## Background
A company that rents service robots to restaurant groups wants a robot that carries meals from kitchen to table in an enclosed compartment. Its technicians look after the fleet on site, with hand tools. It needs 1,500 a year, at a middle price: cost matters, but so does a long rental life.

The maker cuts, bends, welds and machines metal and assembles in house. Its suppliers cover the usual moulding, casting, forging, extruding, rubber, glass, electronics and coating work.

## Goals
- Carry 40 kg on three tiers: 20 kg on the lowest, 10 kg on each other. Each takes a 300 by 450 mm tray and has 200 mm clear height. Four 75 mm cups travel outside the compartment.
- Drive at 1 m/s, climb and hold on 5 degree ramps, and cross 10 mm floor strips.
- Turn round in an 800 mm aisle, aware of people and chair legs all round.
- Work 10 hours on a charge, and recharge within 6.
- Open by itself at the table, pushing with at most 15 N at the closing edge and trapping no fingers. Stay shut on the way.

## Constraints
- At most 550 mm wide, 700 long, 1,500 high and 80 kg empty.
- Must not tip when pushed sideways with 70 N at 1.2 m height, empty.
- The existing dock has two contacts on the centre line, 67 and 94 mm above the floor, and gives 4.2 A. A plug-in charger has a 5.5 by 2.1 mm plug.
- The buyer's software needs an 11.6 inch touchscreen.
- Emergency stop within reach. A light touch low at the front stops the robot. It stays put without power, yet staff can release it and push it.
- A litre of spilt soup must not reach the electronics.
- The battery and fuses can be changed on site.
- Indoor floors of tile and carpet, wiped down daily.

# The design

**What the aisle and the ramp decide**

The 800 mm aisle settles the wheels first. With two driven wheels near the back, about 90 mm ahead of the tail of a 620 mm body, the nose swings on 530 mm, a circle of over 1,060. So the driven axle goes under the middle, with a caster near each corner. The furthest point is then the rear corner, about 356 mm from the centre: a 712 mm circle.

Loaded, I have 71 + 40 = 111 kg. A 5 degree ramp asks 111 × 9.81 × sin 5° = 95 N, or 4.1 N m at each 173 mm wheel. Gearless hub motors rated at 6 N m (18 peak) cover that, and their spring-applied 6 N m brakes hold it without power. A gearmotor inboard of each wheel would be the usual choice, but only 20 mm lies between the wheel's arm and the battery tunnel. It would push the battery up, and I want that weight low.

**Six wheels that all stay down**

Six wheels on a rigid base fail at the first strip. With the front casters 10 mm up, the body tilts about the rear ones and lifts the drive wheels by 10 × 205 / 422 = 4.9 mm, so drive and brakes are gone. Each wheel therefore gets its own sprung steel arm. The casters hold the body level on 21 N/mm springs. The drive wheels have soft ones of 6.1 N/mm, squeezed 27 mm to press down with 165 N. At the foot of a ramp they must hang about 9 mm; they have 12. The 40 kg load sinks the body 392 / (4 × 21 + 2 × 6.1) = 4 mm, and the caster buffers still stand 3 mm clear.

Soft drive springs have a price. Each drive wheel presses with 165 N and some 50 N of its own weight, which leaves the casters 697 − 430 = 267 N. With their stems 115 mm from the middle, a sideways push of 267 × 0.115 / 1.2 = 26 N at 1.2 m would lift the casters on one side, and the body would lean over on the soft springs. So a steel strap, 5 by 35 mm, ties the two drive arms together. They rise freely as a pair but hardly against each other, and the tipping line moves out towards the tyres at 175 mm. Rigid, that gives 102 N; allowing for lean on the springs I estimate 83.

**A slot to see through**

One scanner on the nose is blind to the rear corners, which sweep out as the robot turns. I split the body instead: the cabin stands on four 25 mm aluminium posts, and two lidars look out through the slot between base and cabin. The posts are 300 mm apart across the robot, so a 70 N push at 1.2 m adds only about 110 N to each of the two on one side. Stereo cameras in the base lid cover what the lidars' plane misses ahead.

The base is a 5 mm steel chassis plate and a 4 mm deck in S355, joined by four bent stanchions. Ribs under the deck carry the spring forces to the posts. The cabin has a ribbed 3 mm steel floor frame, four extruded aluminium uprights and an aluminium roof frame. Each ABS shelf has two 8 mm square stainless tubes bonded under it. Alone they would carry 10 kg in the middle of the shelf at about 84 MPa (4.9 N m each over 58 mm³).

**Doors beside guests**

One full-width door would sweep some 330 mm ahead of the nose, into the guest's knees. Two leaves sweep about 125. They are 3 mm tinted polycarbonate in cast aluminium rails, on upright 8 mm shafts.

Each has a worm gearmotor in the head, working through a crank, a link and a lever of equal arms. A worm cannot be driven backwards, so a guest pulling on a leaf would load its teeth. A slip clutch at the crank lets go at 2 N m, which is 2 / 0.213 = 9 N at the closing edge. That is too little to keep a door shut on the trip, so a solenoid bolt drops into each upper rail; without power it springs back. The hinges stand 28 mm ahead of the side skins, so a moving leaf keeps about 13 mm from their edges, and its rails about 10. A soft fin closes the gap behind it.

**Covers and pieces at 1,500 a year**

This volume pays for moulds where a cover is curved or needs bosses: nose, lid, sill, skins, shelves and head, all in ABS with draft. Flat or singly bent panels are cut from sheet, and the liner and rear panel are bent hot, with no mould. A skin is 944 mm tall and grows about 1.5 mm over 20 degrees, so it hangs from the roof frame and its lower studs slide in the uprights' slots. Frames and arms are laser-cut and bent, with bores reamed after bending so that they line up. Only the door rails are die-cast: groove, hub, stop horn and lock eye would otherwise be several pieces.

I buy the hub motors, casters, dampers, gearmotors, solenoids, battery, sensors, screen and computers.

**Wiring, building and getting back in**

The motor leads leave through the wheel shafts, with slack for the arms. A power trunk and a data lead rise through the neck and behind a side skin to the head. Building goes upwards: arms and wheels on the chassis, battery tunnel and driver, springs, then the deck that closes them. Base covers, cabin frame, liner, doors, roof frame, skins and head follow.

For the battery, the rear cover and a retainer with two screws come off and the pack slides out backwards. For fuses, the cabin's floor tub lifts out over a 224 by 252 mm shaft down to a hatch in the deck.

**Against the brief**

- Size: met, 492 by 623 by 1,346 mm. Mass: met, 71 kg. Aisle: met, 712 mm.
- Payload: met on the shelves, whose tubes see 84 MPa of the 205 or so that 304 steel bears. Whether the ABS tub carries 20 kg over its 224 mm shaft without creeping is to be worked out. Trays: met. The lowest tier is the tightest, with 231 mm clear, 206 under the shelf supports at the walls. The way in is 348 mm wide between the lower door stops.
- Cups: met, with four pockets 79 mm wide at the foot.
- Speed: met; 1 m/s is 110 rpm, and the motors reach 160.
- Ramp: met, 4.1 N m against 6 for both motor and brake, with a grip of 95 / 430 = 0.22. The motors' spare 44 N covers rolling, up to 4 % of the weight.
- 10 mm strip: to be tested. From standstill the front casters ask about 12 N m a wheel and a grip near 0.6, so a wet floor may need a run-up; where there is no room for one, it needs larger front casters. Carpet and daily wiping: to be tested.
- Sideways push: to be tested, 83 N estimated.
- Ten hours: to be tested with a new pack, missed with a worn one. I reckon 49 W if it drives half the time, so 90 % of 539 Wh lasts 9.9 hours and all of it 11. Worn to 80 %, the pack lasts 8.8 at most, so it must get larger cells, as far as the 6-hour charge allows.
- Recharge: 20.8 / 4.2 = 5 hours switched off, over 6 if the robot stays on, so the power board puts computers, screen and lidars to sleep meanwhile; the slow end of the charge is to be timed. Dock and plug: met, with contacts 67 and 94 mm up and a 5.5 by 2.1 mm socket.
- Opening by itself: met. Door force: met as a steady push, 9 N at the closing edge; a knock from the moving leaf is to be tested. Finger safety: missed. Beside the rails a finger has 10 mm where the trade asks for 25, and none where their horns meet the open stops. Those stops must move out of its reach, and the edges round each hinge, of skins, liner, tub and shelves, must go back until it has the 25, with a wider fin; then to be tested. Staying shut: met by the bolts, which reach 5.5 mm into the rails.
- All-round sensing: to be tested among real chair legs.
- Touchscreen and emergency stop: met, 11.6 inches and a button on the roof, 1.29 m up.
- Touch stop: to be tested at 0.15 m/s, and missed at full speed. The bumper has only about 3.7 mm of give left when its switch trips, at best enough at 0.15 m/s. Lidars and cameras must have slowed the robot by then. From 1 m/s it needs 3.7 × (1 / 0.15)² = 164 mm, so the motor driver holds the speed to 0.15 m/s unless the sensors report a clear way. The bumper must still get deeper, as far as the aisle allows; how deep is to be worked out. What they overlook is still hit at full speed, so they are to be tried on feet and shins too.
- Staying put: met. Pushing by hand: met. The rocker at the rear lifts the brakes for a minute at a time, but only with the robot switched on and its stop button out, because they need current to lift. For a flat battery, a hold-down button in the roof cuts the drive and lifts them from a battery of its own, past controller and stop button. They draw 2 × 0.3 = 0.6 A, so its 1.5 Ah last 1.5 / 0.6 = 2.5 hours at best. To change it, the head comes off its four screws. On a ramp, whoever holds the button down must also hold the robot's 95 N.
- Soup: the tub holds about 2 litres on the level. Nose down on a ramp its 12 mm rim keeps under 0.3 (½ × 12 × 137 × 340 mm), so most of a litre passes it and must leave by the sill's drains; to be tested.
- Battery and fuses on site: met. The motor driver, lidars and lower cameras still need the cabin off, which is what I pay for the compact base.
- Rental life: not shown; doors, arms and casters are to be run through a rental's cycles.
- Cost: not costed.

**Not yet in the model that follows**

- Holding up release: bumper depth, larger battery cells, edges and open stops round the door hinges.

design.py (build123d, millimetres) builds the pieces and their assembly, and ends with product, the parts list, where each made piece names the folder of its shop programs. Its other words: bodies: what moves as one, the first standing still; joins: how the copies of a body hold; joints: a tree, each at 0 in the pose drawn; stops: copies that meet at the end of a range; loops: pins that close a linkage; followers: pushed along until they touch; rolls: how it runs on the floor; springs: their two ends; cables: drawn only; order: each copy with the way it comes from, and how far; show: about six seconds of the product at work; along: threaded on before the wire is fixed; bends: pressed aside as the other moves; carries: the load of its use; yearly: how many are made in a year; spec: the ratings, loads, sizes and flows of such a product; drives: what moves each axis; tools: tool points with their payload. Part 1 of 4:

FILE: design.py
"""Enclosed restaurant delivery robot: a sprung differential-drive base, a cabin with two powered doors, a head with a touchscreen.

The nose points to -y and the drive axle lies over y = 0. Covers and frames are drawn about the point on the floor under the
middle of that axle, small pieces about their own axis or seat. Outlines are lists of corners, (u, v) or (u, v, radius).
"""
import math
from functools import cache

from build123d import *


WALL, LENS = 3, 2  # of most mouldings and plastic panels, and of acrylic windows
CHAMFER = 0.5  # on turned ends
CLEAR = {3: 3.4, 4: 4.5, 5: 5.5, 6: 6.6, 8: 9}  # clearance holes, ISO 273 medium
SCREW_WELL = 10  # in mouldings, for a flanged M4 head
PILOT = {2.9: 2.3, 4.2: 3.3}  # for tapping screws in ABS
CLINCH, STANDOFF_D = {3: 4.2, 4: 5.4, 5: 6.4}, 4.2  # holes for self-clinching nuts and standoffs, where sheet is too thin for a thread

# ---- base covers
BASE_HALF, BASE_FRONT, BASE_BACK, BASE_R = 223, -311, 296, (97, 62)
BASE_LINE = [(-400, 133), (-197, 208, 120), (400, 208)]  # middle of the light line, (y, z)
LINE_HEIGHT = 5.6
LINE_FACE, LINE_FLANGE, NEON = 5.5, 1.5, 4  # a light line's face wall and top flange, and the LED neon in the corner between them
NOSE_END, NOSE_FOOT = -165, (46, 43)  # where it ends, its lower edge at front and end
GROOVES, GROOVE_FRONT, GROOVE_SIDE, GROOVE = 8, (86, 152), (72, 184), (2.8, 1.1)  # lowest and highest; width and depth
BUMPER_TOP, BUMPER_FOOT, BUMPER_LEAN = (79, 60), (31, 23), (9, 1)  # at the front and at the sides; above its belly it leans back by these degrees
BUMPER_BULGE, BUMPER_WALL, BUMPER_R = 5, 2.8, 22
STRIP, STRIP_END, STRIP_LEAD = (9, 10), -172, (90, 51)  # the safety edge in the bumper: height and depth, the y of its ends, (x, z) of its lead
SKIRT = BUMPER_WALL + STRIP[1] + 0.2  # from the bumper's belly to the nose's skirt
LID_TOP, LID_RIM, LID_RUN = 217, 1.5, (40, 95, 40)  # its rim's height and set-back; how far its crown runs in at the sides, the front and the back
LID_CROWN = [(-0.12, -0.5), (0, 0), (0.13, 0.28), (0.27, 0.52), (0.5, 0.79), (0.75, 0.95), (1, 1)]  # share of the run, share of the rise
EYE_X, EYE_AT, EYE_TILT, EYE = 92, (-289, 187), 40, (46, 14)  # stereo cameras in the lid
EYE_SCOOP, EYE_PANE = (82, 54, 0, -3), (53, 21)  # a scoop's mouth lies so low that its floor falls outward by 5 degrees; the pane that seals its window
LIDAR_Y, LIDAR_D, MOUND_TOP = (-211, 196), (48, 34), 222  # front, rear
MOUND = [(29, 0), (33, -2.5, 8), (42, -7.5, 30), (62, -23)]  # its flank: radius, drop
NECK, NECK_TOP = [(85, -150, 30), (193, -39, 25), (193, 162, 22)], 251.5
COVER_Z, COVER_R, COVER_SEAT, COVER_GAP = (34, 204), 28, 231, 0.5
COVER_SCREW_Y, COVER_SCREW_Z = (-116, 205), (58, 170)
CONTACT_Z, CONTACT_D, CONTACT_HEIGHT, CONTACT_EDGE = (67, 94), 16, 8, 5

# ---- cabin covers
CABIN_HALF, CABIN_R = 220, 82  # the front corners of sill, doors and collar share this radius
SILL_Z, SILL_FRONT, SILL_BACK = (252, 329), -295, 294
SKIN_Z, SKIN_FRONT, SKIN_SEAM, SKIN_R, SKIN_EDGE = (263, 1207), -198, 150, (28, 60), 6  # radii of the lower and upper front corner
SKIN_PLAN = [(231.5, -230), (244.5, 40, 3500), (235, 298.5, 65), (140, 300)]  # the crown of skins and base side covers
SKIN_LEAN_Z, SKIN_LEAN = 1070, 0.7  # above this it loses that share of its stand-off
SKIN_WALL, SKIN_RIB_Z = 3.5, (450, 630, 810, 990)
REAR_WINDOW = (263, 322, 1100, 25)  # the dark rear panel: from y, from z, to z, radius
REAR_FACE, REAR_CORNER = 295.5, (231.5, 63)
BAR_AT, BAR, BAR_FACE = (37.5, 1080), (317, 25), 246  # side light bars

# ---- head
COLLAR_Z, COLLAR_FRONT, COLLAR_BACK, COLLAR_R, COLLAR_LEAN = 1092, -297, 293.5, (CABIN_R, 63), 0.025
COLLAR_BAND_Z = 1196  # its lower edge behind the skins
HEAD_LINE = [(-400, 1046), (-191, 1234, 70), (400, 1234)]
HEAD_LINE_FOOT = [(HEAD_LINE[0][0], HEAD_LINE[0][1] - 12), *HEAD_LINE[1:]]  # the line widens downward under the screen
SCREEN_AT, SCREEN_LEAN, SCREEN_GLASS = (-267.5, 1260), 29, (364, 192, 53)
SEAM_DEPTH, SEAM_GAP = 16, 0.4
SEAM = [(150, -SEAM_DEPTH), (-22, -SEAM_DEPTH, 12), (-44, -120)]  # behind the screen housing: (up the screen, out of the screen)
SEAM_LAP, SEAM_PLAY, SEAM_FLANGE = 2, 0.3, 3.5  # the roof's flange enters a rebate in the housing: how far, its play and its thickness
SEAM_OPENING, SEAM_SCREWS = [(170, -60), (167, 84, 30)], [(x, y) for half, y in ((132, 90), (176.5, -8)) for x in (half, -half)]  # in that flange
GRILLE_AT, GRILLE_X, GRILLE_PITCH, GRILLE_HOLE = (-225, 1246), (186, 213), 6, 3
HEAD_ROWS = [  # top y, top z, lean, depth, half width at the top and the bottom, shoulder's width and height, bottom radius
    (-227, 1353, 29, 199, 186, 184, 57, 58, 58),
    (-218.5, 1348.5, 29, 202, 187, 187, 58, 58, 60),
    (-188, 1333, 29, 214, 191, 199, 61, 58, 66),
    (-174, 1326, 29, 218, 194, 211, 63, 58, 70),
    (-154, 1316, 29, 206, 197, 231, 66, 58, 60),
    (-123, 1301, 28, 165, 197, 237, 70, 58, 42),
    (-80, 1286, 22, 122, 196, 239, 72, 54, 30),
    (-30, 1276, 13, 96, 197, 241, 73, 48, 22),
    (40, 1271, 4, 82, 198, 241, 74, 44, 18),
    (130, 1271, 0, 80, 198, 241, 74, 44, 18),
    (205, 1271, 0, 80, 198, 241, 74, 44, 18),
    (232, 1270, 0, 79, 197, 242, 73, 43, 18),
    (254, 1264, 0, 73, 196, 238, 70, 38, 18),
    (270, 1255, 0, 65, 192, 230, 64, 31, 18),
    (283, 1243, 0, 56, 188, 222, 52, 21, 17),
    (292, 1231, 0, 48, 172, 200, 42, 15, 16),
]
RECESS_FLOOR, RECESS_HALF, RECESS_FRONT = 1268, 111, -132  # in the roof, for the stop button, the hand release and the ceiling camera
STOP_AT, HAND_AT, STOP_HOLE, SKY_AT = (63, -84), (-63, -84), 22.3, (0, -92)
DISH_D, DISH_FLOOR = 38, 1264  # each stands in a dish, and a fourth lets a finger in behind the cup holder's tab
WELL_HALF, WELL_Y, WELL_FLOOR = 115, (-24, 244), 1231  # for the cup holder
CUP_D, CUP_X, CUP_Y, CUP_TOP, CUP_WALL = 84, 53, (54, 166), 1264, 2.5
CUP_PAIR, CUP_TAB = (93, 1.5), (30, 3, 6)  # the recess round each pair of pockets: width, depth; the tab that lifts the tray
CUP_FLAP = (7, 16, 1.5)  # four flaps in each pocket grip a cup: their reach, the notches between them, their thickness

# ---- doors
HINGE, DOOR_SWING = (204, -226), 105  # so far ahead of the skin's edge that a leaf stays 13 or more from it, and cannot nip a finger
DOOR_Z, DOOR_FRONT, DOOR_GAP, DOOR_HEEL = (332, 1089), -296, 2, -210
HINGE_LIP, HINGE_LIP_TIP = (1.2, 6), (218.5, -207)  # a soft fin closes that gap: its wall, its grip on the liner's edge, and where it ends
RAIL, RAIL_FLOOR, RAIL_HUB = (8, 20), 9, 14
HORN, STOP_POST, STOP_SLEEVE = (2, 5, 28), (10, 22), (16, 12, 9.6)  # the open stop: a horn on each rail (its face from the hinge, thickness at the tip, length) meets a rubber sleeve on a post (diameter, length, bore)
LEAF, LEAF_PLAY, LEAF_SHORT = 3, 0.4, 1.5  # the rails' grooves are wider on each side, and deeper, than the leaf needs
LOCK_AT, LOCK_BOLT, LOCK_STROKE, LOCK_EYE = (43, -284), 5, 7, (11, 6.5)  # a bolt over each door, and its eye on the rail: outside, bore

# ---- cabin
LINER_HALF, LINER_Y, LINER_R = 211, (-193, 284), 35  # inside sizes
CEILING_Z = 1092
FLOOR_Z, FLOOR_PLATE, ROOF_Z, ROOF_PLATE = 321, 3, 1100, 3  # undersides and thicknesses of the floor and roof frames
TRAY_FRONT, TRAY_NOSE, TRAY_HEIGHT, SHELF_Z, PAD = -278, 172, 11, (571, 822), 2  # the nose is their half width between the hinges
SHELF_RIM, TUB_RIM, RIM_WALL = 4, 12, 2.4  # keep spilt food on the shelves and in the cabin floor
UPSTAND, DRAIN, DRAINS = (2, 8), 6, [(x, y) for half, y in ((160, -110), (110, 215)) for x in (half, -half)]  # round the openings of sill and base lid: wall, height; holes in the sill, outside the neck and away from the cameras
UPRIGHT_Y, UPRIGHT, UPRIGHT_PORT = (-140, 200), (14, 40), (9, 15)  # section, and where its screw ports lie
SKIN_SCREW_Z, SKIN_LIFT = (365, 715, 1050), 12  # a skin's studs enter the uprights this much lower, so that lifting by it cannot unhook it
STUD_SLOT, STUD_LIP, STUD_ENTRY, STUD = 7.5, (7.5, 2), 12, ((11, 2), (6, 2.4))  # the uprights' T-slot: width, its lips' place and thickness, entry holes; a stud's head and shoulder
LUG_WIDTH, LUG_X, LUG_Y, LUG_Z, LUG_SLOT = 20, 224, (-15, 130), 1120, (4.5, 7.5)  # a skin hangs on two screws, in slotted lugs of the roof frame
GRIP_RIB, GRIP_RIB_Y, GRIP_PLAY = 1.7, (-100, -60, -20, 95, 130, 165), 1  # ribs on a skin's lower edge that bear under the floor frame when the robot is lifted by it
SUPPORT, SUPPORT_Y, LEDGE_HALF, LEDGE_SCREW = (12, 25, 2), (-185, 245), 150, 130
KEEPER = (8, 3.5)  # the lip over a shelf's rear edge: its reach and the lift that it allows
PEG, PEG_AT = (5, 2.5), (204.5, -170)  # under a shelf, in holes of the side supports
LAMP_AT, LAMP = ((19, 514), (19, 758)), (122, 22)

# ---- chassis
CHASSIS_Z, CHASSIS, DECK_Z, DECK = 35, 5, 186, 4
S355_BEND = 8  # inner radius for deck and floor frame
FRAME_RIB, RIB_TAB, TAB_PLAY = (3, 32), (20, 2.5), 0.15  # ribs under deck and floor frame: thickness, depth; they stand in slots by two tabs: length, height
DECK_RIB_X, CROSS_RIB_Y, FLOOR_RIB_AT, FLOOR_RIB_Y = 137, -188, (200, 15), (-120, 170)
LONG_RIB, CROSS_RIB, FLOOR_RIB = (456, 300), (2 * DECK_RIB_X - FRAME_RIB[0], 120), (2 * FLOOR_RIB_AT[0] - FRAME_RIB[0], 280)  # length, and the distance between the tabs
CHASSIS_FLANGE_Y, END_SCREW_Z, REAR_SCREW_X = 296, 60, 95
NOSE_SCREW_X, NOSE_SCREW_Z = (55, 105), 66  # the inner pair goes on through the bumper beam into the chassis
BUMPER_BEAM, BEAM_Z, BEAM_HALF, BEAM_END, BEAM_SCREWS = 4, (44, 74), 210.2, -146, [(-155, 55), (-155, 67)]  # the bumper beam, and (y, z) of the screws at its ends
TYRE_D, TYRE_WIDTH, TRACK, AXLE_D, AXLE_FLATS = 173, 45, 351, 16, 14
AXLE_Z = TYRE_D / 2
ARM_X, PIVOT_Y, CASTER_REACH = 115, (-117, 105), 100
CASTER_D, CASTER_WIDTH, CASTER_TRAIL, CASTER_HEIGHT, CASTER_HOLES = 75, 45, 22, 100, 44
CASTER_WELL = 134  # in the chassis: it clears the swivelling wheel while the arm swings it outward
ARM, CASTER_ARM_WIDTH, DRIVE_ARM_WIDTH, FORK, FORK_GAP, FORK_FOOT = 3, 70, 61.2, 4, 72.8, 40  # each arm has 0.8 of side play
PIN_D, STOP_DROP, BUSH_D = 10, 24, 12
MOTOR_LEAD_HOLE, STRIP_LEAD_HOLE = 17, 6  # for the bushes that keep leads off the steel of drive arm and bumper beam
DRIVE_TRAVEL, CASTER_TRAVEL = (6, 7), (1.5, 7)  # degrees of droop and bump
CLAMP, CAP_HEIGHT, CLAMP_HOLES, STUD_HOLE = (48, 42, 13), 18, (36, 30), 7
# The four casters hold the body level. Soft, preloaded springs press the drive wheels down with 165 N each, and let them follow a 10 mm strip,
# or the foot and crest of a 5 degree ramp, with all six wheels on the floor. The buffers stand clear by 10 mm there, and by 7 on the casters.
# The drive wheels stand furthest out, so they take the roll: a strap ties their arms together.
SPRING_D, SPRING_LENGTH = 35, DECK_Z - CASTER_HEIGHT - ARM
DRIVE_SPRING, CASTER_SPRING = (3.5, 8, 110), (4.5, 7, 86)  # wire, active coils, free length: 6.1 and 21 N/mm
BUFFER_D, DRIVE_BUFFER, CASTER_BUFFER = 25, 17, 20
SPRING_POST = dict(spigot=(BUFFER_D, 10), stem=(20, 56), thread=(6, 14), drill=(5, 18))  # (diameter, length)
STRAP, STRAP_Y, STRAP_LEG, STRAP_TOP, STRAP_HOLES = (5, 35), -40, 80, 167, 24  # thickness, width; it arches over the motor driver, inside of its legs
STRAP_BEND = 10  # inner radius
DAMPER, DAMPER_REACH, DAMPER_NUT = (12, 70), 50, (14, 4)  # its body, its place along the arm, its nuts
BATTERY, BATTERY_PLAY, BATTERY_PAD, PAD_SQUEEZE, TRAY, RETAINER = (122, 260, 76), 1, (56, 24, 4), 1.2, 2, 3
DECK_WINDOW, HATCH, HATCH_SHEET, TYRE_WINDOW = (220, 104), (176, 132), 2, (50, 62)  # over the power board; its hatch leaves a slot for the leads at each side
SERVICE_HALF, SERVICE_Y = 112, (-104, 148)  # the shaft through floor frame, sill, neck and lid, down to the navigation computer and that hatch
NECK_POST_D, NECK_POSTS = 25, [(x, y) for x in (150, -150) for y in (-45, 120)]
LID_SCREWS = [(x, y) for half, y in ((60, -128), (170, 70)) for x in (half, -half)]
SILL_SCREWS = [(x, y) for x in (150, -150) for y in (-165, 200)]
SILL_HOLE, SILL_WELL = 5.5, 11  # oversize for their M4 screws and heads: they take up the scatter of the moulding's shrinkage

# ---- door drives and the inside of the head
SHAFT_D, SHAFT_Z, PIN_HOLE, BEARING = 8, (323, 1122), 3, (8, 16, 5)  # a 688 ball bearing
BEARING_SEAT = BEARING[1] - 0.01  # M7
LEVER, LEVER_ANGLE, LEVER_Z, LINK, LINK_ANGLE = 40, 135, 1122, 120, 103
MOTOR_SEAT_Z = 1148
HEAD_POST_D, HEAD_POST_TOP = 12, WELL_FLOOR - WALL
COLLAR_SCREWS = [(x, y) for x in (196, -196) for y in (-150, 170)]
WELL_SCREWS = [(x, y) for x in (92, -92) for y in (-4, 224)]
LEVER_THICKNESS, LEVER_EYES, MAGNET_AT, MAGNET_SEAT = 8, (16, 14), 28, 6.1
CRANK, CRANK_BORE, LINK_EYE = 3, 12.1, 6.1
MOTOR_HOLES = [(x, y) for x in (14, -14) for y in (-11, 29)]

# ---- boards: size, middle, and their plugs (x, y on the board)
PCB, BOARD_R, BOARD_HOLE, BOARD_MARGIN, STANDOFF, PACK_VOLTS = 1.6, 3, 3.2, 5.5, 10, 25.9
POWER_BOARD, POWER_AT, POWER_HOLES = (164, 96), (0, 78), [(x, y) for x in (52, -52) for y in (42.5, -42.5)]
POWER_PLUGS = dict(battery=(-70, 31), driver=(-70, -36), dock=(-34, 41), jack=(-16, 41), switch=(2, 41), release=(19, 41), gauge=(36, 41), light=(69, 41),
                   computer=(75, 24), bumper=(76, 4), enable=(76, -10), right_brake=(-26, -41), left_brake=(-39, -41), trunk=(6, -40))
DOOR_BOARD, DOOR_BOARD_AT = (120, 84), (0, -40)
DOOR_PLUGS = dict(trunk=(-36, 35), stop=(-14, 35), line=(2, 35), lamps=(18, 35), right_bar=(53, 16), left_bar=(-53, 16), right_motor=(53, -4), left_motor=(-53, -4),
                  right_ends=(34, -35), left_ends=(-34, -35), right_lock=(53, -22), left_lock=(-53, -22), screen=(0, -35), hand=(-18, -35), cells=(34, 35))
BAR_BOARD, BAR_PLUG = (300, 18), (22, 0)


# ======================================================================================== shapes that many pieces share
SIDES = (1, -1)
CUT, KEEP = dict(mode=Mode.SUBTRACT), dict(mode=Mode.INTERSECT)
UPWARD = (Align.CENTER, Align.CENTER, Align.MIN)


def polar(length, degrees):
    return Vector(length * math.cos(math.radians(degrees)), length * math.sin(math.radians(degrees)))


def xy(point):
    return point.X, point.Y


def slant(degrees):
    """A direction of the side view, counted from +y toward +z."""
    return Vector(0, *xy(polar(1, degrees)))


def mix(pair, share):
    return pair[0] + (pair[1] - pair[0]) * share


def both(half):
    """A symmetric outline from its half at +u."""
    return [*half, *((-p[0], *p[1:]) for p in reversed(half))]


def rounded(u0, u1, v0, v1, r0=0, r1=None):
    """A rectangle with radius r0 at its two corners on v0 and r1 at those on v1."""
    r1 = r0 if r1 is None else r1
    return [(u1, v0, r0), (u1, v1, r1), (u0, v1, r1), (u0, v0, r0)]


def centred(width, height, radius=0):
    return rounded(-width / 2, width / 2, -height / 2, height / 2, radius)


def stadium(length, width, u=0, v=0):
    return rounded(u - length / 2, u + length / 2, v - width / 2, v + width / 2, width / 2)


def outline(corners, inset=0.0, closed=True):
    """The wire through the corners, each side moved inward by inset."""
    points = [Vector(*c[:2]) for c in corners]
    hand = math.copysign(1, sum(a.cross(b).Z for a, b in zip(points, points[1:] + points[:1])))
    runs = []
    for k, (point, corner) in enumerate(zip(points, corners)):
        a, b = (point - points[k - 1]).normalized(), (points[(k + 1) % len(points)] - point).normalized()
        turn = math.atan2(a.cross(b).Z, a.dot(b))
        point += Vector(-a.Y - b.Y, a.X + b.X) * (hand * inset / (1 + a.dot(b)))
        radius = max(corner[2] - inset * hand * math.copysign(1, turn), 0) if corner[2:] and corner[2] else 0
        reach = radius * math.tan(abs(turn) / 2)
        runs.append((point - a * reach, point + (b - a).normalized() * (radius / math.cos(turn / 2) - radius) if radius else None, point + b * reach))
    edges = []
    for k, (start, middle, end) in enumerate(runs):
        if middle is not None:
            edges.append(Edge.make_three_point_arc(start, middle, end))
        if (closed or k < len(runs) - 1) and (runs[(k + 1) % len(runs)][0] - end).length > 1e-6:
            edges.append(Edge.make_line(end, runs[(k + 1) % len(runs)][0]))
    return Wire(edges)


def prism(corners, start, end, inset=0.0, draft=0.0, on=Plane.XY):
    """The outline carried along the normal of a plane; with draft (degrees) it narrows toward the end."""
    first = on.offset(start) * outline(corners, inset)
    if not draft:
        return Solid.extrude(Face(first), on.z_dir * (end - start))
    return Solid.make_loft([first, on.offset(end) * outline(corners, inset + abs(end - start) * math.tan(math.radians(draft)))], ruled=True)


def block(x0, x1, y0, y1, z0, z1):
    return prism(rounded(x0, x1, y0, y1), z0, z1)


def rod(d, start, end, draft=0.0):
    """A cylinder between two points; with draft it widens toward the end."""
    run = Vector(end) - Vector(start)
    axis = Plane(start, z_dir=run)
    return Solid.make_cone(d / 2, d / 2 + run.length * math.tan(math.radians(draft)), run.length, axis) if draft else Solid.make_cylinder(d / 2, run.length, axis)


def rods(d, places, z0, z1, draft=0.0):
    """Upright cylinders, for holes and bosses."""
    return [rod(d, (x, y, z0), (x, y, z1), draft) for x, y in places]


def lead_in(d, z):
    """The chamfer at the mouth of a bore on the z axis."""
    return rod(d - 2 * CHAMFER, (0, 0, z - 2 * CHAMFER), (0, 0, z), 45)


def turned(corners):
    """The outline (radius, z) turned about z."""
    return Solid.revolve(Face(Plane.XZ * outline(corners)), 360, Axis.Z)


def strip(path, thickness, radius):
    """The outline of a bent sheet from the corners of its middle line and its inner bend radius."""
    points, faces = [Vector(*p) for p in path], ([], [])
    for k, point in enumerate(points):
        a = (point - points[k - 1] if k else points[1] - point).normalized()
        b = (points[k + 1] - point).normalized() if k < len(points) - 1 else a
        for side, face in zip(SIDES, faces):
            corner = point + Vector(-a.Y - b.Y, a.X + b.X) * (side * thickness / 2 / (1 + a.dot(b)))
            face.append((corner.X, corner.Y, 0 if a == b else radius + thickness * (side * a.cross(b).Z < 0)))
    return faces[0] + faces[1][::-1]


def below(line, lift=0.0):
    """All that lies under a line of the side view, raised square to itself by lift."""
    return prism([*line, (line[-1][0], -200), (line[0][0], -200)], -400, 400, -lift, on=Plane.YZ)


def eased(rows, count, by):
    """Rows at even steps on curves that pass through the given ones and never overshoot; the first `by` columns measure the step."""
    steps = [math.dist(a[:by], b[:by]) for a, b in zip(rows, rows[1:])]
    rates = [[(v - u) / h for u, v in zip(a, b)] for a, b, h in zip(rows, rows[1:], steps)]
    slopes = [rates[0], *([2 * p * q / (p + q) if p * q > 0 else 0 for p, q in zip(a, b)] for a, b in zip(rates, rates[1:])), rates[-1]]
    for i in range(count):
        s, k = i * sum(steps) / (count - 1), 0
        while k < len(steps) - 1 and s > steps[k]:
            s, k = s - steps[k], k + 1
        t, h = s / steps[k], steps[k]
        yield [(1 + 2 * t) * (1 - t) ** 2 * a + t * (1 - t) ** 2 * h * p + t * t * (3 - 2 * t) * b + t * t * (t - 1) * h * q for a, b, p, q in zip(rows[k], rows[k + 1], slopes[k], slopes[k + 1])]


def sculpted(grid, inset):
    """A smooth symmetric solid through rows of points that run round its +x half; inset moves its surface inward. The end rows are flat."""
    flip, wires = lambda p: Vector(-p.X, p.Y, p.Z), []
    inward = math.copysign(inset, -(grid[1][len(grid[0]) // 2] - grid[0][len(grid[0]) // 2]).cross(grid[0][-1] - grid[0][0]).X)
    for i, row in enumerate(grid):
        before, after, ring = grid[max(i - 1, 0)], grid[min(i + 1, len(grid) - 1)], [flip(row[1]), *row, flip(row[-2])]
        normals = [(after[k] - before[k]).cross(ring[k + 2] - ring[k]).normalized() for k in range(len(row))]
        points = [p + n * inward for p, n in zip(row, normals)]
        if i in (0, len(grid) - 1):
            axis = Vector(1, 0, 0).cross(row[-1] - row[0]).normalized()
            level = sum(p.dot(axis) for p in points) / len(points)
            points = [p + axis * (level - p.dot(axis)) for p in points]
        ways = [Vector(way * (points[a] - points[b]).length, 0, 0) for way, a, b in ((1, 1, 0), (-1, -1, -2))]
        halves = (points, ways), ([flip(p) for p in reversed(points)], ways[::-1])
        wires.append(Wire([Edge.make_spline(*half, parameters=list(range(len(row))), scale=False) for half in halves]))
    return Solid.make_loft(wires)


def mirrored(make):
    """The left-hand piece to a right-hand one."""
    with BuildPart() as piece:
        add(make())
        mirror(about=Plane.YZ, mode=Mode.REPLACE)
    return piece.part


# ======================================================================================== base covers
BASE_PLAN = rounded(-BASE_HALF, BASE_HALF, BASE_FRONT, BASE_BACK, *BASE_R)
NOSE_PLAN, BUMPER_PLAN = (  # their sides flare for the mould; the bumper stands as far out at the corners as straight ahead
    both([(BASE_HALF - 1.8 + out, BASE_FRONT - out, BASE_R[0] + out), (BASE_HALF + 0.5 + out, NOSE_END + 40)]) for out in (0, BUMPER_BULGE))
NOSE_SCREWS = [(side * x, NOSE_SCREW_Z) for x in NOSE_SCREW_X for side in SIDES]
NOSE_STEP = [(-400, BUMPER_TOP[0] + 2), (-300, BUMPER_TOP[0] + 0.5, 60), (-232, BUMPER_TOP[1] + 3, 100), (0, BUMPER_TOP[1] - 2)]
EYE_PLANES = [Plane((side * EYE_X, *EYE_AT), x_dir=(1, 0, 0), z_dir=slant(90 + EYE_TILT)) for side in SIDES]
EYE_DEPTH = 6
GAP = LINE_HEIGHT / 2


def round_the_nose(section, plan=BUMPER_PLAN, end=NOSE_END, stations=37):
    """A section carried round the nose. section(share) gives its corners (inward, z); share runs from 0 at the front to 1 at the sides."""
    corner, far = plan[:2]
    tip = (mix((corner[0], far[0]), (end - corner[1]) / (far[1] - corner[1])), end)
    path, wires = outline([tip, corner, (-corner[0], *corner[1:]), (-tip[0], end)], closed=False), []
    for k in range(stations):
        point, way = path @ (k / (stations - 1)), path % (k / (stations - 1))
        wires.append(Plane(point, x_dir=(way.Y, -way.X, 0), z_dir=-way) * outline(section(way.Y**2)))
    return Solid.make_loft(wires)


def nose_limits():
    """The nose lies between the light line, its lower edge and its end."""
    return below(BASE_LINE, -GAP) & prism([(-320, NOSE_FOOT[0]), (NOSE_END, NOSE_FOOT[1]), (NOSE_END, 230), (-320, 230)], -300, 300, on=Plane.YZ)


def nose_body(inset):
    skirt = prism(BUMPER_PLAN, 0, 240, inset + SKIRT)
    return skirt + (prism(NOSE_PLAN, 0, 240, inset) - below(NOSE_STEP, inset))


def groove(level):
    """One of the vee grooves that fan out toward the sides; level runs from 0, the lowest, to 1."""
    (width, depth), heights = GROOVE, [mix(span, level) for span in (GROOVE_FRONT, GROOVE_SIDE)]
    return round_the_nose(lambda share: [(depth, z := mix(heights, share)), (-depth, z + width), (-depth, z - width)], NOSE_PLAN, NOSE_END + 10, 31)


@cache
def make_nose():
    with BuildPart() as nose:
        add(nose_body(0))
        add(nose_body(WALL), **CUT)
        add(nose_limits(), **KEEP)
        add([groove(k / (GROOVES - 1)) for k in range(GROOVES)], **CUT)
        add([rod(CLEAR[4], (x, -290, z), (x, -310, z)) for x, z in [*NOSE_SCREWS, STRIP_LEAD]], **CUT)
    return nose.part


def bumper_section(share, inset=0.0):
    """The bumper's outside, or a face inset from it: from its upper lip round to the lip under the chassis."""
    top, foot, lean = mix(BUMPER_TOP, share) - inset, mix(BUMPER_FOOT, share) + inset, math.radians(mix(BUMPER_LEAN, share))
    heel = BUMPER_R - (BUMPER_R - inset) * math.tan(math.pi / 4 + lean / 2)
    return [(SKIRT - 0.1, top), (heel + (top - foot) * math.tan(lean), top, max(2.4 - inset, 0)), (heel, foot, BUMPER_R - inset), (BUMPER_R + 3, foot)]


@cache
def make_bumper():
    """Rubber hood whose belly lies on the switch strip, all round both corners. It is bonded along its upper lip only, and folds up to bare the nose's screws."""
    with BuildPart() as bumper:
        add(round_the_nose(lambda share: bumper_section(share) + bumper_section(share, BUMPER_WALL)[::-1]))
        add(below(NOSE_STEP, -0.1), **KEEP)
    return bumper.part


def rebate(plan, line, foot, z0, z1, inset, width, lean, share=1.0):
    """The room behind a light line's face wall, up to its top flange; with a share of 0.5, out to the middle of the wall and up to the top."""
    return prism(plan, z0, z1, inset + share * LINE_FACE, lean) & below(line, GAP - (2 * share - 1) * LINE_FLANGE)


def light_line(*ring_):
    """A translucent ring that lies in a seam and spreads the light of the LED neon behind its face."""
    plan, line, foot, z0, z1, inset, width, lean = ring_
    with BuildPart() as ring:
        add(prism(plan, z0, z1, inset, lean))
        add(below(line, GAP), **KEEP)
        add([prism(plan, z0, z1, inset + width, lean), below(foot, -GAP), rebate(*ring_)], **CUT)
    return ring.part


def led_strip(plan, line, foot, z0, z1, inset, width, lean):
    """The LED neon: its top is stuck under the flange, and it shines outward through the face wall."""
    with BuildPart() as band:
        add(prism(plan, z0, z1, inset + LINE_FACE + 0.2, lean))
        add(below(line, GAP - LINE_FLANGE), **KEEP)
        add([prism(plan, z0, z1, inset + LINE_FACE + 0.2 + NEON, lean), below(line, GAP - LINE_FLANGE - NEON)], **CUT)
    return band.part


BASE_RING = (BASE_PLAN, BASE_LINE, BASE_LINE, 150, 215, -0.2, 9.5, 0.8)


def make_base_light_line():
    return light_line(*BASE_RING)


@cache
def lid_dome(inset):
    """The lid's crown: rings that rise from the light line to the flat top."""
    def ring(run):
        half, front, back = BASE_HALF - LID_RIM - LID_RUN[0] * run, BASE_FRONT + LID_RIM + LID_RUN[1] * run, BASE_BACK - LID_RIM - LID_RUN[2] * run
        path = outline([(0, front), (half, front, BASE_R[0] - LID_RIM - 35 * run), (half, back, BASE_R[1] - LID_RIM - 20 * run), (0, back)], closed=False)
        return [path @ (k / 47) for k in range(48)]

    seam = outline(BASE_LINE, closed=False)
    heights = [seam @ (k / 400) for k in range(401)]
    rim = [next(mix((a.Y, b.Y), (p.Y - a.X) / (b.X - a.X)) for a, b in zip(heights, heights[1:]) if b.X > p.Y) + GAP + LID_RIM for p in ring(0)]
    grid = [[Vector(p.X, p.Y, mix((z, LID_TOP), rise)) for p, z in zip(ring(run), rim)] for run, rise in eased(LID_CROWN, 15, 1)]
    skirt = [[Vector(p.X, p.Y, mix((q.Z + (q.Z - r.Z) * k / 2, 140), (k / 9) ** 2)) for p, q, r in zip(ring(LID_CROWN[0][0] - 0.07 * k), grid[0], grid[1])] for k in range(9, 0, -1)]
    return sculpted(skirt + grid, inset)


@cache
def lid_body(inset):
    """The lid as a solid, with the lidar's mound, the badge facet and the cameras' scoops."""
    mound = Pos(0, LIDAR_Y[0], MOUND_TOP - inset) * turned([(0, 0), *((r - inset / 4, *rest) for r, *rest in MOUND), (0, MOUND[-1][1])])
    scoops = [Solid.make_loft([eye.offset(-EYE_DEPTH) * outline(stadium(*EYE), -1.3 * inset), eye.offset(10) * outline(stadium(*EYE_SCOOP), -1.3 * inset)], ruled=True) for eye in EYE_PLANES]
    facet = prism([(52, -17), (32, 17, 10), (-32, 17, 10), (-52, -17)], -inset, 7, -inset / 2, -55, Plane((0, -296, 181), x_dir=(1, 0, 0), z_dir=(0, -1, 1.1)))
    dome = (lid_dome(inset) & prism(BASE_PLAN, 150, 230, LID_RIM + inset)) + mound
    return dome.cut(*scoops, facet, below(BASE_LINE, GAP - inset))


SERVICE_OPENING = rounded(-SERVICE_HALF, SERVICE_HALF, *SERVICE_Y, 20)


def upstand(opening, z):
    """A low wall round an opening, with its draft, that keeps liquid out of it."""
    return prism(opening, z - 1, z + UPSTAND[1], -UPSTAND[0] - 0.3, 1) - prism(opening, z + UPSTAND[1], z - 1, -0.2, 1)


@cache
def make_lid():
    with BuildPart() as lid:
        add(lid_body(0))
        add(lid_body(WALL), **CUT)
        add(rods(9, LID_SCREWS, DECK_Z + DECK, LID_TOP - 1, 1))
        add(rods(CLEAR[4], LID_SCREWS, LID_TOP + 1, DECK_Z, 0.6) + rods(NECK_POST_D + 1, NECK_POSTS, LID_TOP - 6, LID_TOP + 1), **CUT)
        add([rod(d + 1, (0, y, LID_TOP - 6), (0, y, MOUND_TOP + 1)) for d, y in zip(LIDAR_D, LIDAR_Y)], **CUT)
        add(upstand(SERVICE_OPENING, LID_TOP))
        add(prism(SERVICE_OPENING, LID_TOP - 6, LID_TOP + 1), **CUT)
    return lid.part


def make_eye_pane():
    """Bonded all round behind a camera's window."""
    with BuildPart() as pane:
        with BuildSketch():
            SlotOverall(*EYE_PANE)
        extrude(amount=LENS)
    return pane.part


def neck_body(inset):
    wells = rods(SCREW_WELL + 2 * inset, LID_SCREWS, LID_TOP + WALL - inset, NECK_TOP + 1, 1)
    return prism(both(NECK), LID_TOP - inset, NECK_TOP - inset, inset, 1).cut(*wells)


@cache
def make_neck():
    """The shroud round the neck posts; its front corners are cut off for the lidar's view."""
    with BuildPart() as neck:
        add(neck_body(0))
        add(neck_body(WALL), **CUT)
        add(rods(CLEAR[4], LID_SCREWS, LID_TOP, LID_TOP + 4) + rods(NECK_POST_D + 1, NECK_POSTS, NECK_TOP - 4, NECK_TOP), **CUT)
        add(prism(SERVICE_OPENING, NECK_TOP - 4, NECK_TOP), **CUT)
    return neck.part


# ======================================================================================== white skins and base side covers
def crown(inset, stand=1.0):
    """The plan of a skin; stand is the share of its stand-off from the cabin that is left."""
    plan = [(CABIN_HALF + (x - CABIN_HALF) * stand if x > CABIN_HALF else x, *rest) for x, *rest in SKIN_PLAN]
    return outline([*plan, (plan[-1][0], plan[0][1])], inset)


def pillow(mass, z0, z1, radii, inset):
    """A crowned side cover as a solid, with its outline and the rolled edge."""
    rim = [(SKIN_FRONT, z0, radii[0]), (320, z0), (320, z1), (SKIN_FRONT, z1, radii[1])]
    body = (mass & prism(rim, SKIN_SEAM - 5, 260, inset - 0.6, 0.6, Plane.YZ)).solid()
    inner = body.faces().sort_by(Axis.X)[0].edges()
    edge = [e for e in body.edges() if e not in inner and e.bounding_box().size.X < 90 and min(abs(e.center().Z - z) for z in (z0, z1)) < max(radii) / 2 + inset + 1
            or e not in inner and e.bounding_box().size.X < 20 and e.center().Y < SKIN_FRONT + 10]
    return body.fillet(SKIN_EDGE - inset, [e for e in edge if (e % 0.5).X ** 2 < 0.99 or e.center().Y > 290])


def behind(half):
    """What a side cover's flanges leave free: the cabin or base, and the rear panels."""
    return prism([(half, -300), (half, 292, 62), (SKIN_SEAM, 293.2), (SKIN_SEAM, 400), (0, 400), (0, -300)], -100, 1400)


def side_cover_wells(inset):
    return [rod(SCREW_WELL + 2 * inset, (COVER_SEAT + WALL - inset, y, z), (250, y, z), 2) for y in COVER_SCREW_Y for z in COVER_SCREW_Z]


@cache
def side_cover_body(inset):
    mass = Solid.extrude(Face(crown(inset)), (0, 0, 240))
    return pillow(mass, *COVER_Z, (COVER_R, COVER_R), inset).cut(*side_cover_wells(inset))


def bumper_room():
    """A side cover's flange gives way to the bumper's end."""
    return prism(rounded(BASE_FRONT, NOSE_END + 3, 0, BUMPER_TOP[1] + 5, 6), BASE_HALF, BASE_HALF + BUMPER_BULGE + COVER_GAP, 0, 5, Plane.YZ)


@cache
def make_right_side_cover():
    with BuildPart() as cover:
        add(side_cover_body(0))
        add([side_cover_body(WALL), behind(BASE_HALF + COVER_GAP), bumper_room()], **CUT)
        add([rod(CLEAR[4], (COVER_SEAT - 1, y, z), (240, y, z)) for y in COVER_SCREW_Y for z in COVER_SCREW_Z], **CUT)
    return cover.part


def make_left_side_cover():
    return mirrored(make_right_side_cover)


BAR_SCREW_Y = [BAR_AT[0] + k * 110 for k in (-1, 0, 1)]
BAR_BOARD_X = 233.6
UPRIGHT_X = LINER_HALF + WALL
SKIN_SCREWS = [(y, z) for y in UPRIGHT_Y for z in SKIN_SCREW_Z]
STUD_SEAT = UPRIGHT_X + sum(STUD_LIP) + 0.2
ROOF_TOP = ROOF_Z + ROOF_PLATE
LUG_SCREWS = [(y, LUG_Z) for y in LUG_Y]


def rear_window():
    y, z0, z1, radius = REAR_WINDOW
    return prism(rounded(y, 360, z0, z1, radius), 240, SKIN_SEAM - 10, 0, 0.7, Plane.YZ)


@cache
def skin_body(inset):
    """The skin as a solid: it leans in above the raised bezel of its light bar."""
    levels = [SKIN_LEAN_Z + 35 * k for k in range(-24, 6)]
    mass = Solid.make_loft([Pos(0, 0, z) * crown(inset, 1 - SKIN_LEAN * (max(z - SKIN_LEAN_Z, 0) / (SKIN_Z[1] - SKIN_LEAN_Z)) ** 2) for z in levels])
    bezel = prism(stadium(*BAR, *BAR_AT), BAR_FACE - 1.5 * inset, 228, 0.2 * inset - 3, -33, Plane.YZ)
    return pillow(mass, *SKIN_Z, SKIN_R, inset) + bezel


@cache
def make_right_skin():
    """It hangs from the roof frame; its studs slide in the uprights' slots, so it can grow with heat. Its lower edge is the grip for lifting the robot."""
    seat, (bar_y, bar_z) = STUD_SEAT, BAR_AT
    within, cored = (Solid.extrude(Face(Pos(0, 0, SKIN_Z[0]) * crown(share * SKIN_WALL)), (0, 0, SKIN_LEAN_Z - SKIN_Z[0])) for share in (0.5, 0.7))
    ribs = [prism(rounded(-165, 220, z - 0.8, z + 0.8), 231, 244, 0, -0.5, Plane.YZ) & within for z in SKIN_RIB_Z]
    bosses = [rod(9, (seat, y, z), (244, y, z), 1) & within for y, z in SKIN_SCREWS]
    bosses += [rod(9, (LUG_X, y, z), (244, y, z), 1) & skin_body(SKIN_WALL / 2) for y, z in LUG_SCREWS]
    grips = [prism(rounded(y - GRIP_RIB / 2, y + GRIP_RIB / 2, SKIN_Z[0], FLOOR_Z - GRIP_PLAY), CABIN_HALF + 1, 244, 0, -0.5, Plane.YZ) & skin_body(SKIN_WALL / 2) for y in GRIP_RIB_Y]
    posts = [rod(6, (BAR_BOARD_X, y, bar_z), (BAR_FACE - 3, y, bar_z), 1) for y in BAR_SCREW_Y]
    windows = [prism(stadium(length, BAR[1] - 8, bar_y + side * middle, bar_z), 238, BAR_FACE, on=Plane.YZ) for side in SIDES for length, middle in ((98, 55), (38, 135))]
    pilots = [rod(PILOT[4.2] - 0.3, (240, y, z), (seat, y, z), 0.6) & cored for y, z in SKIN_SCREWS] + [rod(PILOT[2.9], (BAR_BOARD_X, y, bar_z), (BAR_FACE - 3.8, y, bar_z)) for y in BAR_SCREW_Y]
    pilots += [rod(PILOT[4.2] - 0.3, (LUG_X + 12, y, z), (LUG_X, y, z), 0.6) for y, z in LUG_SCREWS]
    with BuildPart() as skin:
        add(skin_body(0))
        add([skin_body(SKIN_WALL), behind(CABIN_HALF + COVER_GAP), rear_window()], **CUT)
        add(ribs + bosses + posts + grips)
        add([prism(stadium(*BAR, *BAR_AT), BAR_FACE - LENS, BAR_FACE + 1, -0.2, on=Plane.YZ), *windows, *pilots], **CUT)
    return skin.part


def make_left_skin():
    return mirrored(make_right_skin)


def make_bar_lens():
    with BuildPart() as lens:
        with BuildSketch():
            SlotOverall(*BAR)
        extrude(amount=LENS)
    return lens.part


# ======================================================================================== sill
SILL_PLAN = rounded(-CABIN_HALF, CABIN_HALF, SILL_FRONT, SILL_BACK, CABIN_R, 62)
CHIN_Y, CHIN_SLOPE = -230, 21.5  # the chamfer under the front of the sill
BEAM = Plane((0, CHIN_Y - 34, SILL_Z[0] + 34 * math.tan(math.radians(CHIN_SLOPE))), x_dir=(1, 0, 0), z_dir=slant(90 - CHIN_SLOPE))
BEAM_WINDOW, BEAM_AIM = (124, 22), 45  # the projector looks so far ahead of straight down, clear of the nose
PROJECTOR_Z, PROJECTOR_SCREWS = 282, [(side * 48, -228) for side in SIDES]


def sill_notch():
    """Behind the skins the wall stops under the floor frame and the rear panel."""
    return prism([(-189, 360), (-186, 272, 8), (330, 272), (330, 360)], -300, 300, on=Plane.YZ).cut(*rods(20, SILL_SCREWS, SILL_Z[1], SILL_Z[0], 2))


@cache
def sill_body(inset):
    rise, lift = 100, inset / math.cos(math.radians(CHIN_SLOPE))
    levels = (SILL_Z[0], rounded(-172, 172, CHIN_Y, 238, 55, 45)), (SILL_Z[0] + rise, rounded(-550, 550, CHIN_Y - rise / math.tan(math.radians(CHIN_SLOPE)), 715, 330, 400))
    keel = Solid.make_loft([Pos(0, 0, z + lift) * outline(plan) for z, plan in levels], ruled=True)
    wells = rods(SILL_WELL + 2 * inset, SILL_SCREWS, FLOOR_Z - WALL + inset, SILL_Z[0] - 1, 2)
    return (keel & prism(SILL_PLAN, SILL_Z[1] + inset, SILL_Z[0] - 1, inset, 1)).cut(*wells)


@cache
def make_sill():
    with BuildPart() as sill:
        add(sill_body(0))
        add([sill_body(WALL), sill_notch()], **CUT)
        add(rods(6.5, PROJECTOR_SCREWS, PROJECTOR_Z, SILL_Z[0] + 2, 1))
        add(rods(PILOT[2.9] - 0.3, PROJECTOR_SCREWS, PROJECTOR_Z - 20, PROJECTOR_Z, 0.6), **CUT)
        add([upstand(SERVICE_OPENING, SILL_Z[0] + WALL), *rods(NECK_POST_D + 1.5 + 2 * UPSTAND[0], NECK_POSTS, SILL_Z[0] + WALL + UPSTAND[1], SILL_Z[0] + 2, 1)])
        add(rods(SILL_HOLE, SILL_SCREWS, FLOOR_Z - 4, FLOOR_Z) + rods(NECK_POST_D + 1, NECK_POSTS, SILL_Z[0], SILL_Z[0] + 12, 1) + rods(DRAIN, DRAINS, SILL_Z[0], SILL_Z[0] + 4), **CUT)
        add(prism(SERVICE_OPENING, SILL_Z[0], SILL_Z[0] + 4), **CUT)
        add(prism(stadium(*BEAM_WINDOW, 0, BEAM.origin.Y), SILL_Z[0], SILL_Z[0] + 26), **CUT)
    return sill.part


def make_beam_window():
    with BuildPart() as window:
        with BuildSketch():
            SlotOverall(BEAM_WINDOW[0] + 12, BEAM_WINDOW[1] + 12)
        extrude(amount=LENS)
    return window.part

# ======================================================================================== head
COLLAR_PLAN = rounded(-CABIN_HALF, CABIN_HALF, COLLAR_FRONT, COLLAR_BACK, *COLLAR_R)
COLLAR_DRAFT = math.degrees(math.atan(COLLAR_LEAN))
SCREEN = Plane((0, *SCREEN_AT), x_dir=(1, 0, 0), z_dir=slant(180 - SCREEN_LEAN))  # y up the glass, z out of it
GLASS, DISPLAY, SEAM_SEAT = 2, (282, 168, 6), SEAM_LAP - SEAM_DEPTH
BRACKET_DEPTH, BRACKET_SCREWS = 15, [(x, y) for x in (152, -152) for y in (62, -52)]
CHIN_WINDOW, CHIN_MOUTH, CHIN_WINDOW_DEPTH = (56, 9), (112, 29), 22  # it flares, most toward the sides


def collar_reliefs():
    """Behind the skins the collar is only a band; over the doors its front edge is chamfered, only as deep as the wall allows."""
    return [prism([(-187, COLLAR_Z - 20), (-183, COLLAR_BAND_Z, 50), (330, COLLAR_BAND_Z), (330, COLLAR_Z - 20)], -300, 300, on=Plane.YZ),
            prism([(COLLAR_FRONT + 2.1, COLLAR_Z - 2), (COLLAR_FRONT + 0.2, COLLAR_Z + 20), (-330, COLLAR_Z + 20), (-330, COLLAR_Z - 2)], -300, 300, on=Plane.YZ)]


def collar_body(inset):
    return prism(COLLAR_PLAN, COLLAR_Z - inset, 1240, inset, COLLAR_DRAFT) & below(HEAD_LINE_FOOT, -GAP - inset)


@cache
def make_collar():
    with BuildPart() as collar:
        add(collar_body(0))
        add([collar_body(WALL + 0.2), *collar_reliefs()], **CUT)
        add(prism(rounded(-186, 186, -268, 264, 50, 40), 1240, COLLAR_Z, 0, -1), **CUT)
        add(rods(CLEAR[5], COLLAR_SCREWS, HEAD_POST_TOP - 1, 1240), **CUT)
    return collar.part


HEAD_RING = (COLLAR_PLAN, HEAD_LINE, HEAD_LINE_FOOT, COLLAR_Z + 25, 1240, 1.2, 9.5, COLLAR_DRAFT)


def make_head_light_line():
    return light_line(*HEAD_RING)


@cache
def head_dome(inset):
    """The head above the light line, lofted through sections that fan out from the screen's plane to the upright."""
    grid = []
    for y, z, lean, depth, top, bottom, shoulder, drop, radius in eased(HEAD_ROWS, 44, 2):
        side = lambda down: Vector(mix((top, bottom), down / depth), down)
        corners = [(Vector(top - shoulder, 0), side(0), side(drop)), (side(depth - radius), side(depth), Vector(bottom - radius, depth))]
        bends = [Edge.make_bezier(*corner, weights=[1, 0.71, 1]) for corner in corners]
        half = Wire([Edge.make_line((0, 0), corners[0][0]), bends[0], Edge.make_line(corners[0][2], corners[1][0]), bends[1], Edge.make_line(corners[1][2], (0, depth))])
        down = polar(1, 270 - lean)
        grid.append([Vector(p.X, y + down.X * p.Y, z + down.Y * p.Y) for p in (half @ (k / 39) for k in range(40))])
    return sculpted(grid, inset)


def before_seam(lift=0.0):
    """The screen housing's side of the seam."""
    return prism([*SEAM, (-200, SEAM[-1][1]), (-200, 100), (SEAM[0][0], 100)], -400, 400, -lift, on=Plane(SCREEN.origin, x_dir=SCREEN.y_dir, z_dir=(1, 0, 0)))


def above_knee():
    """The seam faces up above the middle of its bend, and only there can the roof's mould form a lap."""
    knee = outline(SEAM, closed=False).edges().filter_by(GeomType.CIRCLE)[0].arc_center
    return block(-400, 400, -400, 400, SCREEN.from_local_coords((0, *xy(knee))).Z, 1400)


WELL_PLAN = rounded(-WELL_HALF, WELL_HALF, *WELL_Y, 22)


@cache
def roof_body(inset):
    recess = Solid.make_loft([Pos(0, 0, RECESS_FLOOR - inset + rise) * outline(rounded(-half, half, front, 30, 30), -inset) for rise, half, front in ((0, RECESS_HALF, RECESS_FRONT), (70, RECESS_HALF + 8, RECESS_FRONT - 35))], ruled=True)
    well = prism(WELL_PLAN, WELL_FLOOR - inset, 1290, -inset, -2)
    facet = prism([(100, -13), (80, 8, 10), (-80, 8, 10), (-100, -13)], -inset, 6, -inset / 2, -55, Plane((0, 279, 1245.5), x_dir=(-1, 0, 0), z_dir=(0, 0.92, 1)))
    dishes = rods(DISH_D + 2 * inset, [STOP_AT, HAND_AT, SKY_AT, (0, WELL_Y[0])], DISH_FLOOR - inset, RECESS_FLOOR + 1, 5)
    return head_dome(inset).cut(recess, well, facet, *dishes)


def grille():
    """(y, z, diameter) of the sound holes in each cheek, and of the microphone's row under them."""
    field = [(GRILLE_PITCH * (i + j / 2), GRILLE_PITCH * j * math.sqrt(3) / 2, GRILLE_HOLE) for i in range(-3, 4) for j in range(-3, 4) if abs(i + j) <= 3]
    row = [(*xy(polar(28, 232) + polar(4 * k, -42)), 2) for k in range(-2, 3)]
    return [(GRILLE_AT[0] + y, GRILLE_AT[1] + z, d) for y, z, d in field + row]


def under_roof():
    """The roof ends on the light line; only its well reaches deeper."""
    return below(HEAD_LINE, GAP) - prism(WELL_PLAN, WELL_FLOOR - 2 * WALL, 1250, -3 * WALL)


@cache
def roof_moulding():
    flange = (before_seam(SEAM_FLANGE - SEAM_LAP) & above_knee()) - prism(both(SEAM_OPENING), -130, 20, on=SCREEN)
    with BuildPart() as roof:
        add(roof_body(0))
        add([roof_body(WALL) - flange, under_roof(), before_seam(-SEAM_LAP)], **CUT)
        add(before_seam() - (head_dome((WALL + SEAM_PLAY) / 2) & above_knee()), **CUT)
        add(rods(30.3, [SKY_AT], DISH_FLOOR - 4, DISH_FLOOR), **CUT)
        add(rods(CLEAR[5], WELL_SCREWS, HEAD_POST_TOP - 1, WELL_FLOOR + 1), **CUT)
    return roof.part


@cache
def make_roof():
    with BuildPart() as roof:
        add(roof_moulding())
        add(rods(STOP_HOLE, [STOP_AT, HAND_AT], DISH_FLOOR - 4, DISH_FLOOR), **CUT)  # IEC 60947-5-1, 22 mm
        add([SCREEN * hole for hole in rods(CLEAR[3], SEAM_SCREWS, SEAM_SEAT - SEAM_FLANGE - 1, SEAM_SEAT + 1)], **CUT)
        add([rod(d, (side * GRILLE_X[0], y, z), (side * GRILLE_X[1], y, z)) for side in SIDES for y, z, d in grille()], **CUT)
    return roof.part


def chin_window():
    """The stereo camera's window under the screen, in the screen's coordinates."""
    return Solid.make_loft([Plane.XZ.offset(down) * outline(stadium(*size, 0, -CHIN_WINDOW_DEPTH)) for down, size in ((97, CHIN_WINDOW), (125, CHIN_MOUTH))], ruled=True)


@cache
def housing_body(inset):
    """The front of the head, in the screen's coordinates."""
    return SCREEN.to_local_coords(head_dome(inset)) & block(-260, 260, -160, 160, -100, -inset * (WALL + GLASS) / WALL)


@cache
def make_screen_housing():
    """Drawn about the middle of the glass, z out of the screen. Its rebate lies over the roof's flange."""
    with BuildPart() as housing:
        add(housing_body(0))
        fillet(housing.faces().sort_by(Axis.Z)[-1].edges(), 4)
        add([housing_body(WALL), SCREEN.to_local_coords(below(HEAD_LINE, GAP))], **CUT)
        add(SCREEN.to_local_coords(before_seam(-SEAM_GAP)), **KEEP)
        add(housing_body((WALL - SEAM_PLAY) / 2) - SCREEN.to_local_coords(before_seam(-SEAM_LAP - SEAM_PLAY)), **CUT)
        add([prism(centred(*SCREEN_GLASS), -GLASS, 1, -0.3), prism(centred(*DISPLAY[:2], 2), -8, 0, -0.5)], **CUT)
        for places, seat in ((BRACKET_SCREWS, -BRACKET_DEPTH), (SEAM_SCREWS, SEAM_SEAT)):
            add(rods(6.5, places, seat, -GLASS - 1, 1))
            add(rods(PILOT[2.9] - 0.1, places, -GLASS - 2, seat, 0.6), **CUT)
        add(chin_window(), **CUT)
    return housing.part


CUPS = [(side * CUP_X, y) for side in SIDES for y in CUP_Y]


def cup_holder_body(inset):
    """A soft tray that lies in the roof's well: a rim round a sunk field, and four pockets in two shallow recesses."""
    field = prism(WELL_PLAN, CUP_TOP - 3 - inset, CUP_TOP + 1, 11 - inset, -30)
    pockets = rods(CUP_D - 5 + 2 * inset, CUPS, WELL_FLOOR + CUP_WALL - inset, CUP_TOP, 5)
    pairs = [prism(stadium(2 * CUP_X + CUP_PAIR[0], CUP_PAIR[0], 0, y), CUP_TOP - 3 - CUP_PAIR[1] - inset, CUP_TOP - 2 - inset, -inset, -10) for y in CUP_Y]
    return prism(WELL_PLAN, WELL_FLOOR - inset, CUP_TOP - inset, 0.3 + inset, 0.5).cut(field, *pairs, *pockets)


@cache
def make_cup_holder():
    reach, notch, thickness = CUP_FLAP
    with BuildPart() as holder:
        add(cup_holder_body(0))
        add(cup_holder_body(CUP_WALL), **CUT)
        add(prism(stadium(*CUP_TAB[:2], 0, WELL_Y[0] + 4), CUP_TOP - 1, CUP_TOP + CUP_TAB[2], 0, 2))
        with BuildSketch(Plane.XY.offset(CUP_TOP - 3 - CUP_PAIR[1])):
            with Locations(*CUPS):
                Circle(CUP_D / 2 + 1)
                Circle(CUP_D / 2 - reach, **CUT)
                for side in SIDES:
                    Rectangle(CUP_D + 4, notch, rotation=side * 45, **CUT)
        extrude(amount=-thickness)
    return holder.part


# ======================================================================================== chassis and suspension
CHASSIS_TOP, DECK_TOP = CHASSIS_Z + CHASSIS, DECK_Z + DECK
PIVOTS = [(side * ARM_X, y) for side in SIDES for y in PIVOT_Y]  # right front, right rear, left front, left rear
CASTERS = [(x, y + math.copysign(CASTER_REACH, y)) for x, y in PIVOTS]
SPRING_SEATS = CASTERS + [(side * ARM_X, 0) for side in SIDES]
FORK_SCREWS = [(x + side * 18, y) for x, y in PIVOTS for side in SIDES]
CLAMP_SCREWS = [(x + i * CLAMP_HOLES[0] / 2, y + j * CLAMP_HOLES[1] / 2) for x, y in SPRING_SEATS[4:] for i in SIDES for j in SIDES]
STANCHION, STANCHION_HOLE = (37, 36, 5), (27, 9)  # reach of its flanges, width and thickness; its holes from the web and from the middle
STANCHION_SCREWS = [(side * (COVER_SEAT - STANCHION_HOLE[0]), y + way * STANCHION_HOLE[1]) for side in SIDES for y in COVER_SCREW_Y for way in SIDES]
DAMPERS = [(x, y + math.copysign(DAMPER_REACH, y)) for x, y in PIVOTS] + [(side * ARM_X, PIVOT_Y[0] + DAMPER_REACH) for side in SIDES]
TRAY_TOP = CHASSIS_TOP + BATTERY[2] + BATTERY_PLAY + TRAY
TRAY_SIDE, TRAY_END = BATTERY[0] / 2 + BATTERY_PLAY + TRAY, BATTERY[1] / 2 + BATTERY_PAD[2] - PAD_SQUEEZE  # outside of its walls; where the battery's pads are stuck
TRAY_SCREWS = [(side * (TRAY_SIDE + 12), y) for side in SIDES for y in (55, -75)]
PAD_Z, RETAINER_SCREWS = TRAY_TOP - 20, [(side * 18, TRAY_TOP + 13) for side in SIDES]
BEAM_SEAT = BEAM_HALF - BUMPER_BEAM - 0.1  # outside of the chassis' side flanges
DRIVER, DRIVER_Y, DRIVER_PLATE = (97, 150, 31), -49, 3
DRIVER_SCREWS = [(x, DRIVER_Y + way * (DRIVER[1] / 2 - 5)) for x in (36, -36) for way in SIDES]
COMPUTER, COMPUTER_Y = (140, 110, 36), -45
COMPUTER_SCREWS = [(side * (COMPUTER[0] / 2 + 7), COMPUTER_Y + y) for side in SIDES for y in (38, -38)]
LIDAR_BASE, LIDAR_TOP = (56, 44), (250, 238)
LIDAR_SCREWS = [(side * (base / 2 + 5), y) for base, y in zip(LIDAR_BASE, LIDAR_Y) for side in SIDES]
EYE_BRACKET_SCREWS = [(side * x, -224) for side in SIDES for x in (55, 83)]
CAMERA, CAMERA_HOLES = (62, 22, 20), 44
HATCH_SCREWS = [(x, POWER_AT[1] + way * (HATCH[1] / 2 - 7)) for x in (60, -60) for way in SIDES]
STRAP_SCREWS = [(side * ARM_X + way * STRAP_HOLES / 2, STRAP_Y) for side in SIDES for way in SIDES]
LONG_RIBS = [Pos(side * x, y, z) * Rot(0, 0, 90) for x, y, z in ((DECK_RIB_X, 0, DECK_Z), (*FLOOR_RIB_AT, FLOOR_Z)) for side in SIDES]  # two under the deck, two under the floor frame
CROSS_RIB_AT, FLOOR_RIBS = Pos(0, CROSS_RIB_Y, DECK_Z), [Pos(0, y, FLOOR_Z) for y in FLOOR_RIB_Y]  # across, between those
WEB_Z = CASTER_HEIGHT - AXLE_Z  # underside of the arms' webs, from their pivots


def corners_of(size, margin, at=(0, 0)):
    return [(at[0] + i * (size[0] / 2 - margin), at[1] + j * (size[1] / 2 - margin)) for i in SIDES for j in SIDES]


def cross_holes(d, places, y0, y1):
    """Holes along y at (x, z)."""
    return [rod(d, (x, y0, z), (x, y1, z)) for x, z in places]


def side_holes(d, places, x0, x1):
    """Holes along x at (y, z)."""
    return [rod(d, (x0, y, z), (x1, y, z)) for y, z in places]


CONTACT_BAR = (40, 15)  # behind the charging studs, it leans on the edges of chassis and deck
BATTERY_DOOR = rounded(-66, 66, CHASSIS_FLANGE_Y - CONTACT_BAR[1] - 0.2, 310, 3)  # between their rear flanges: the battery slides out through here
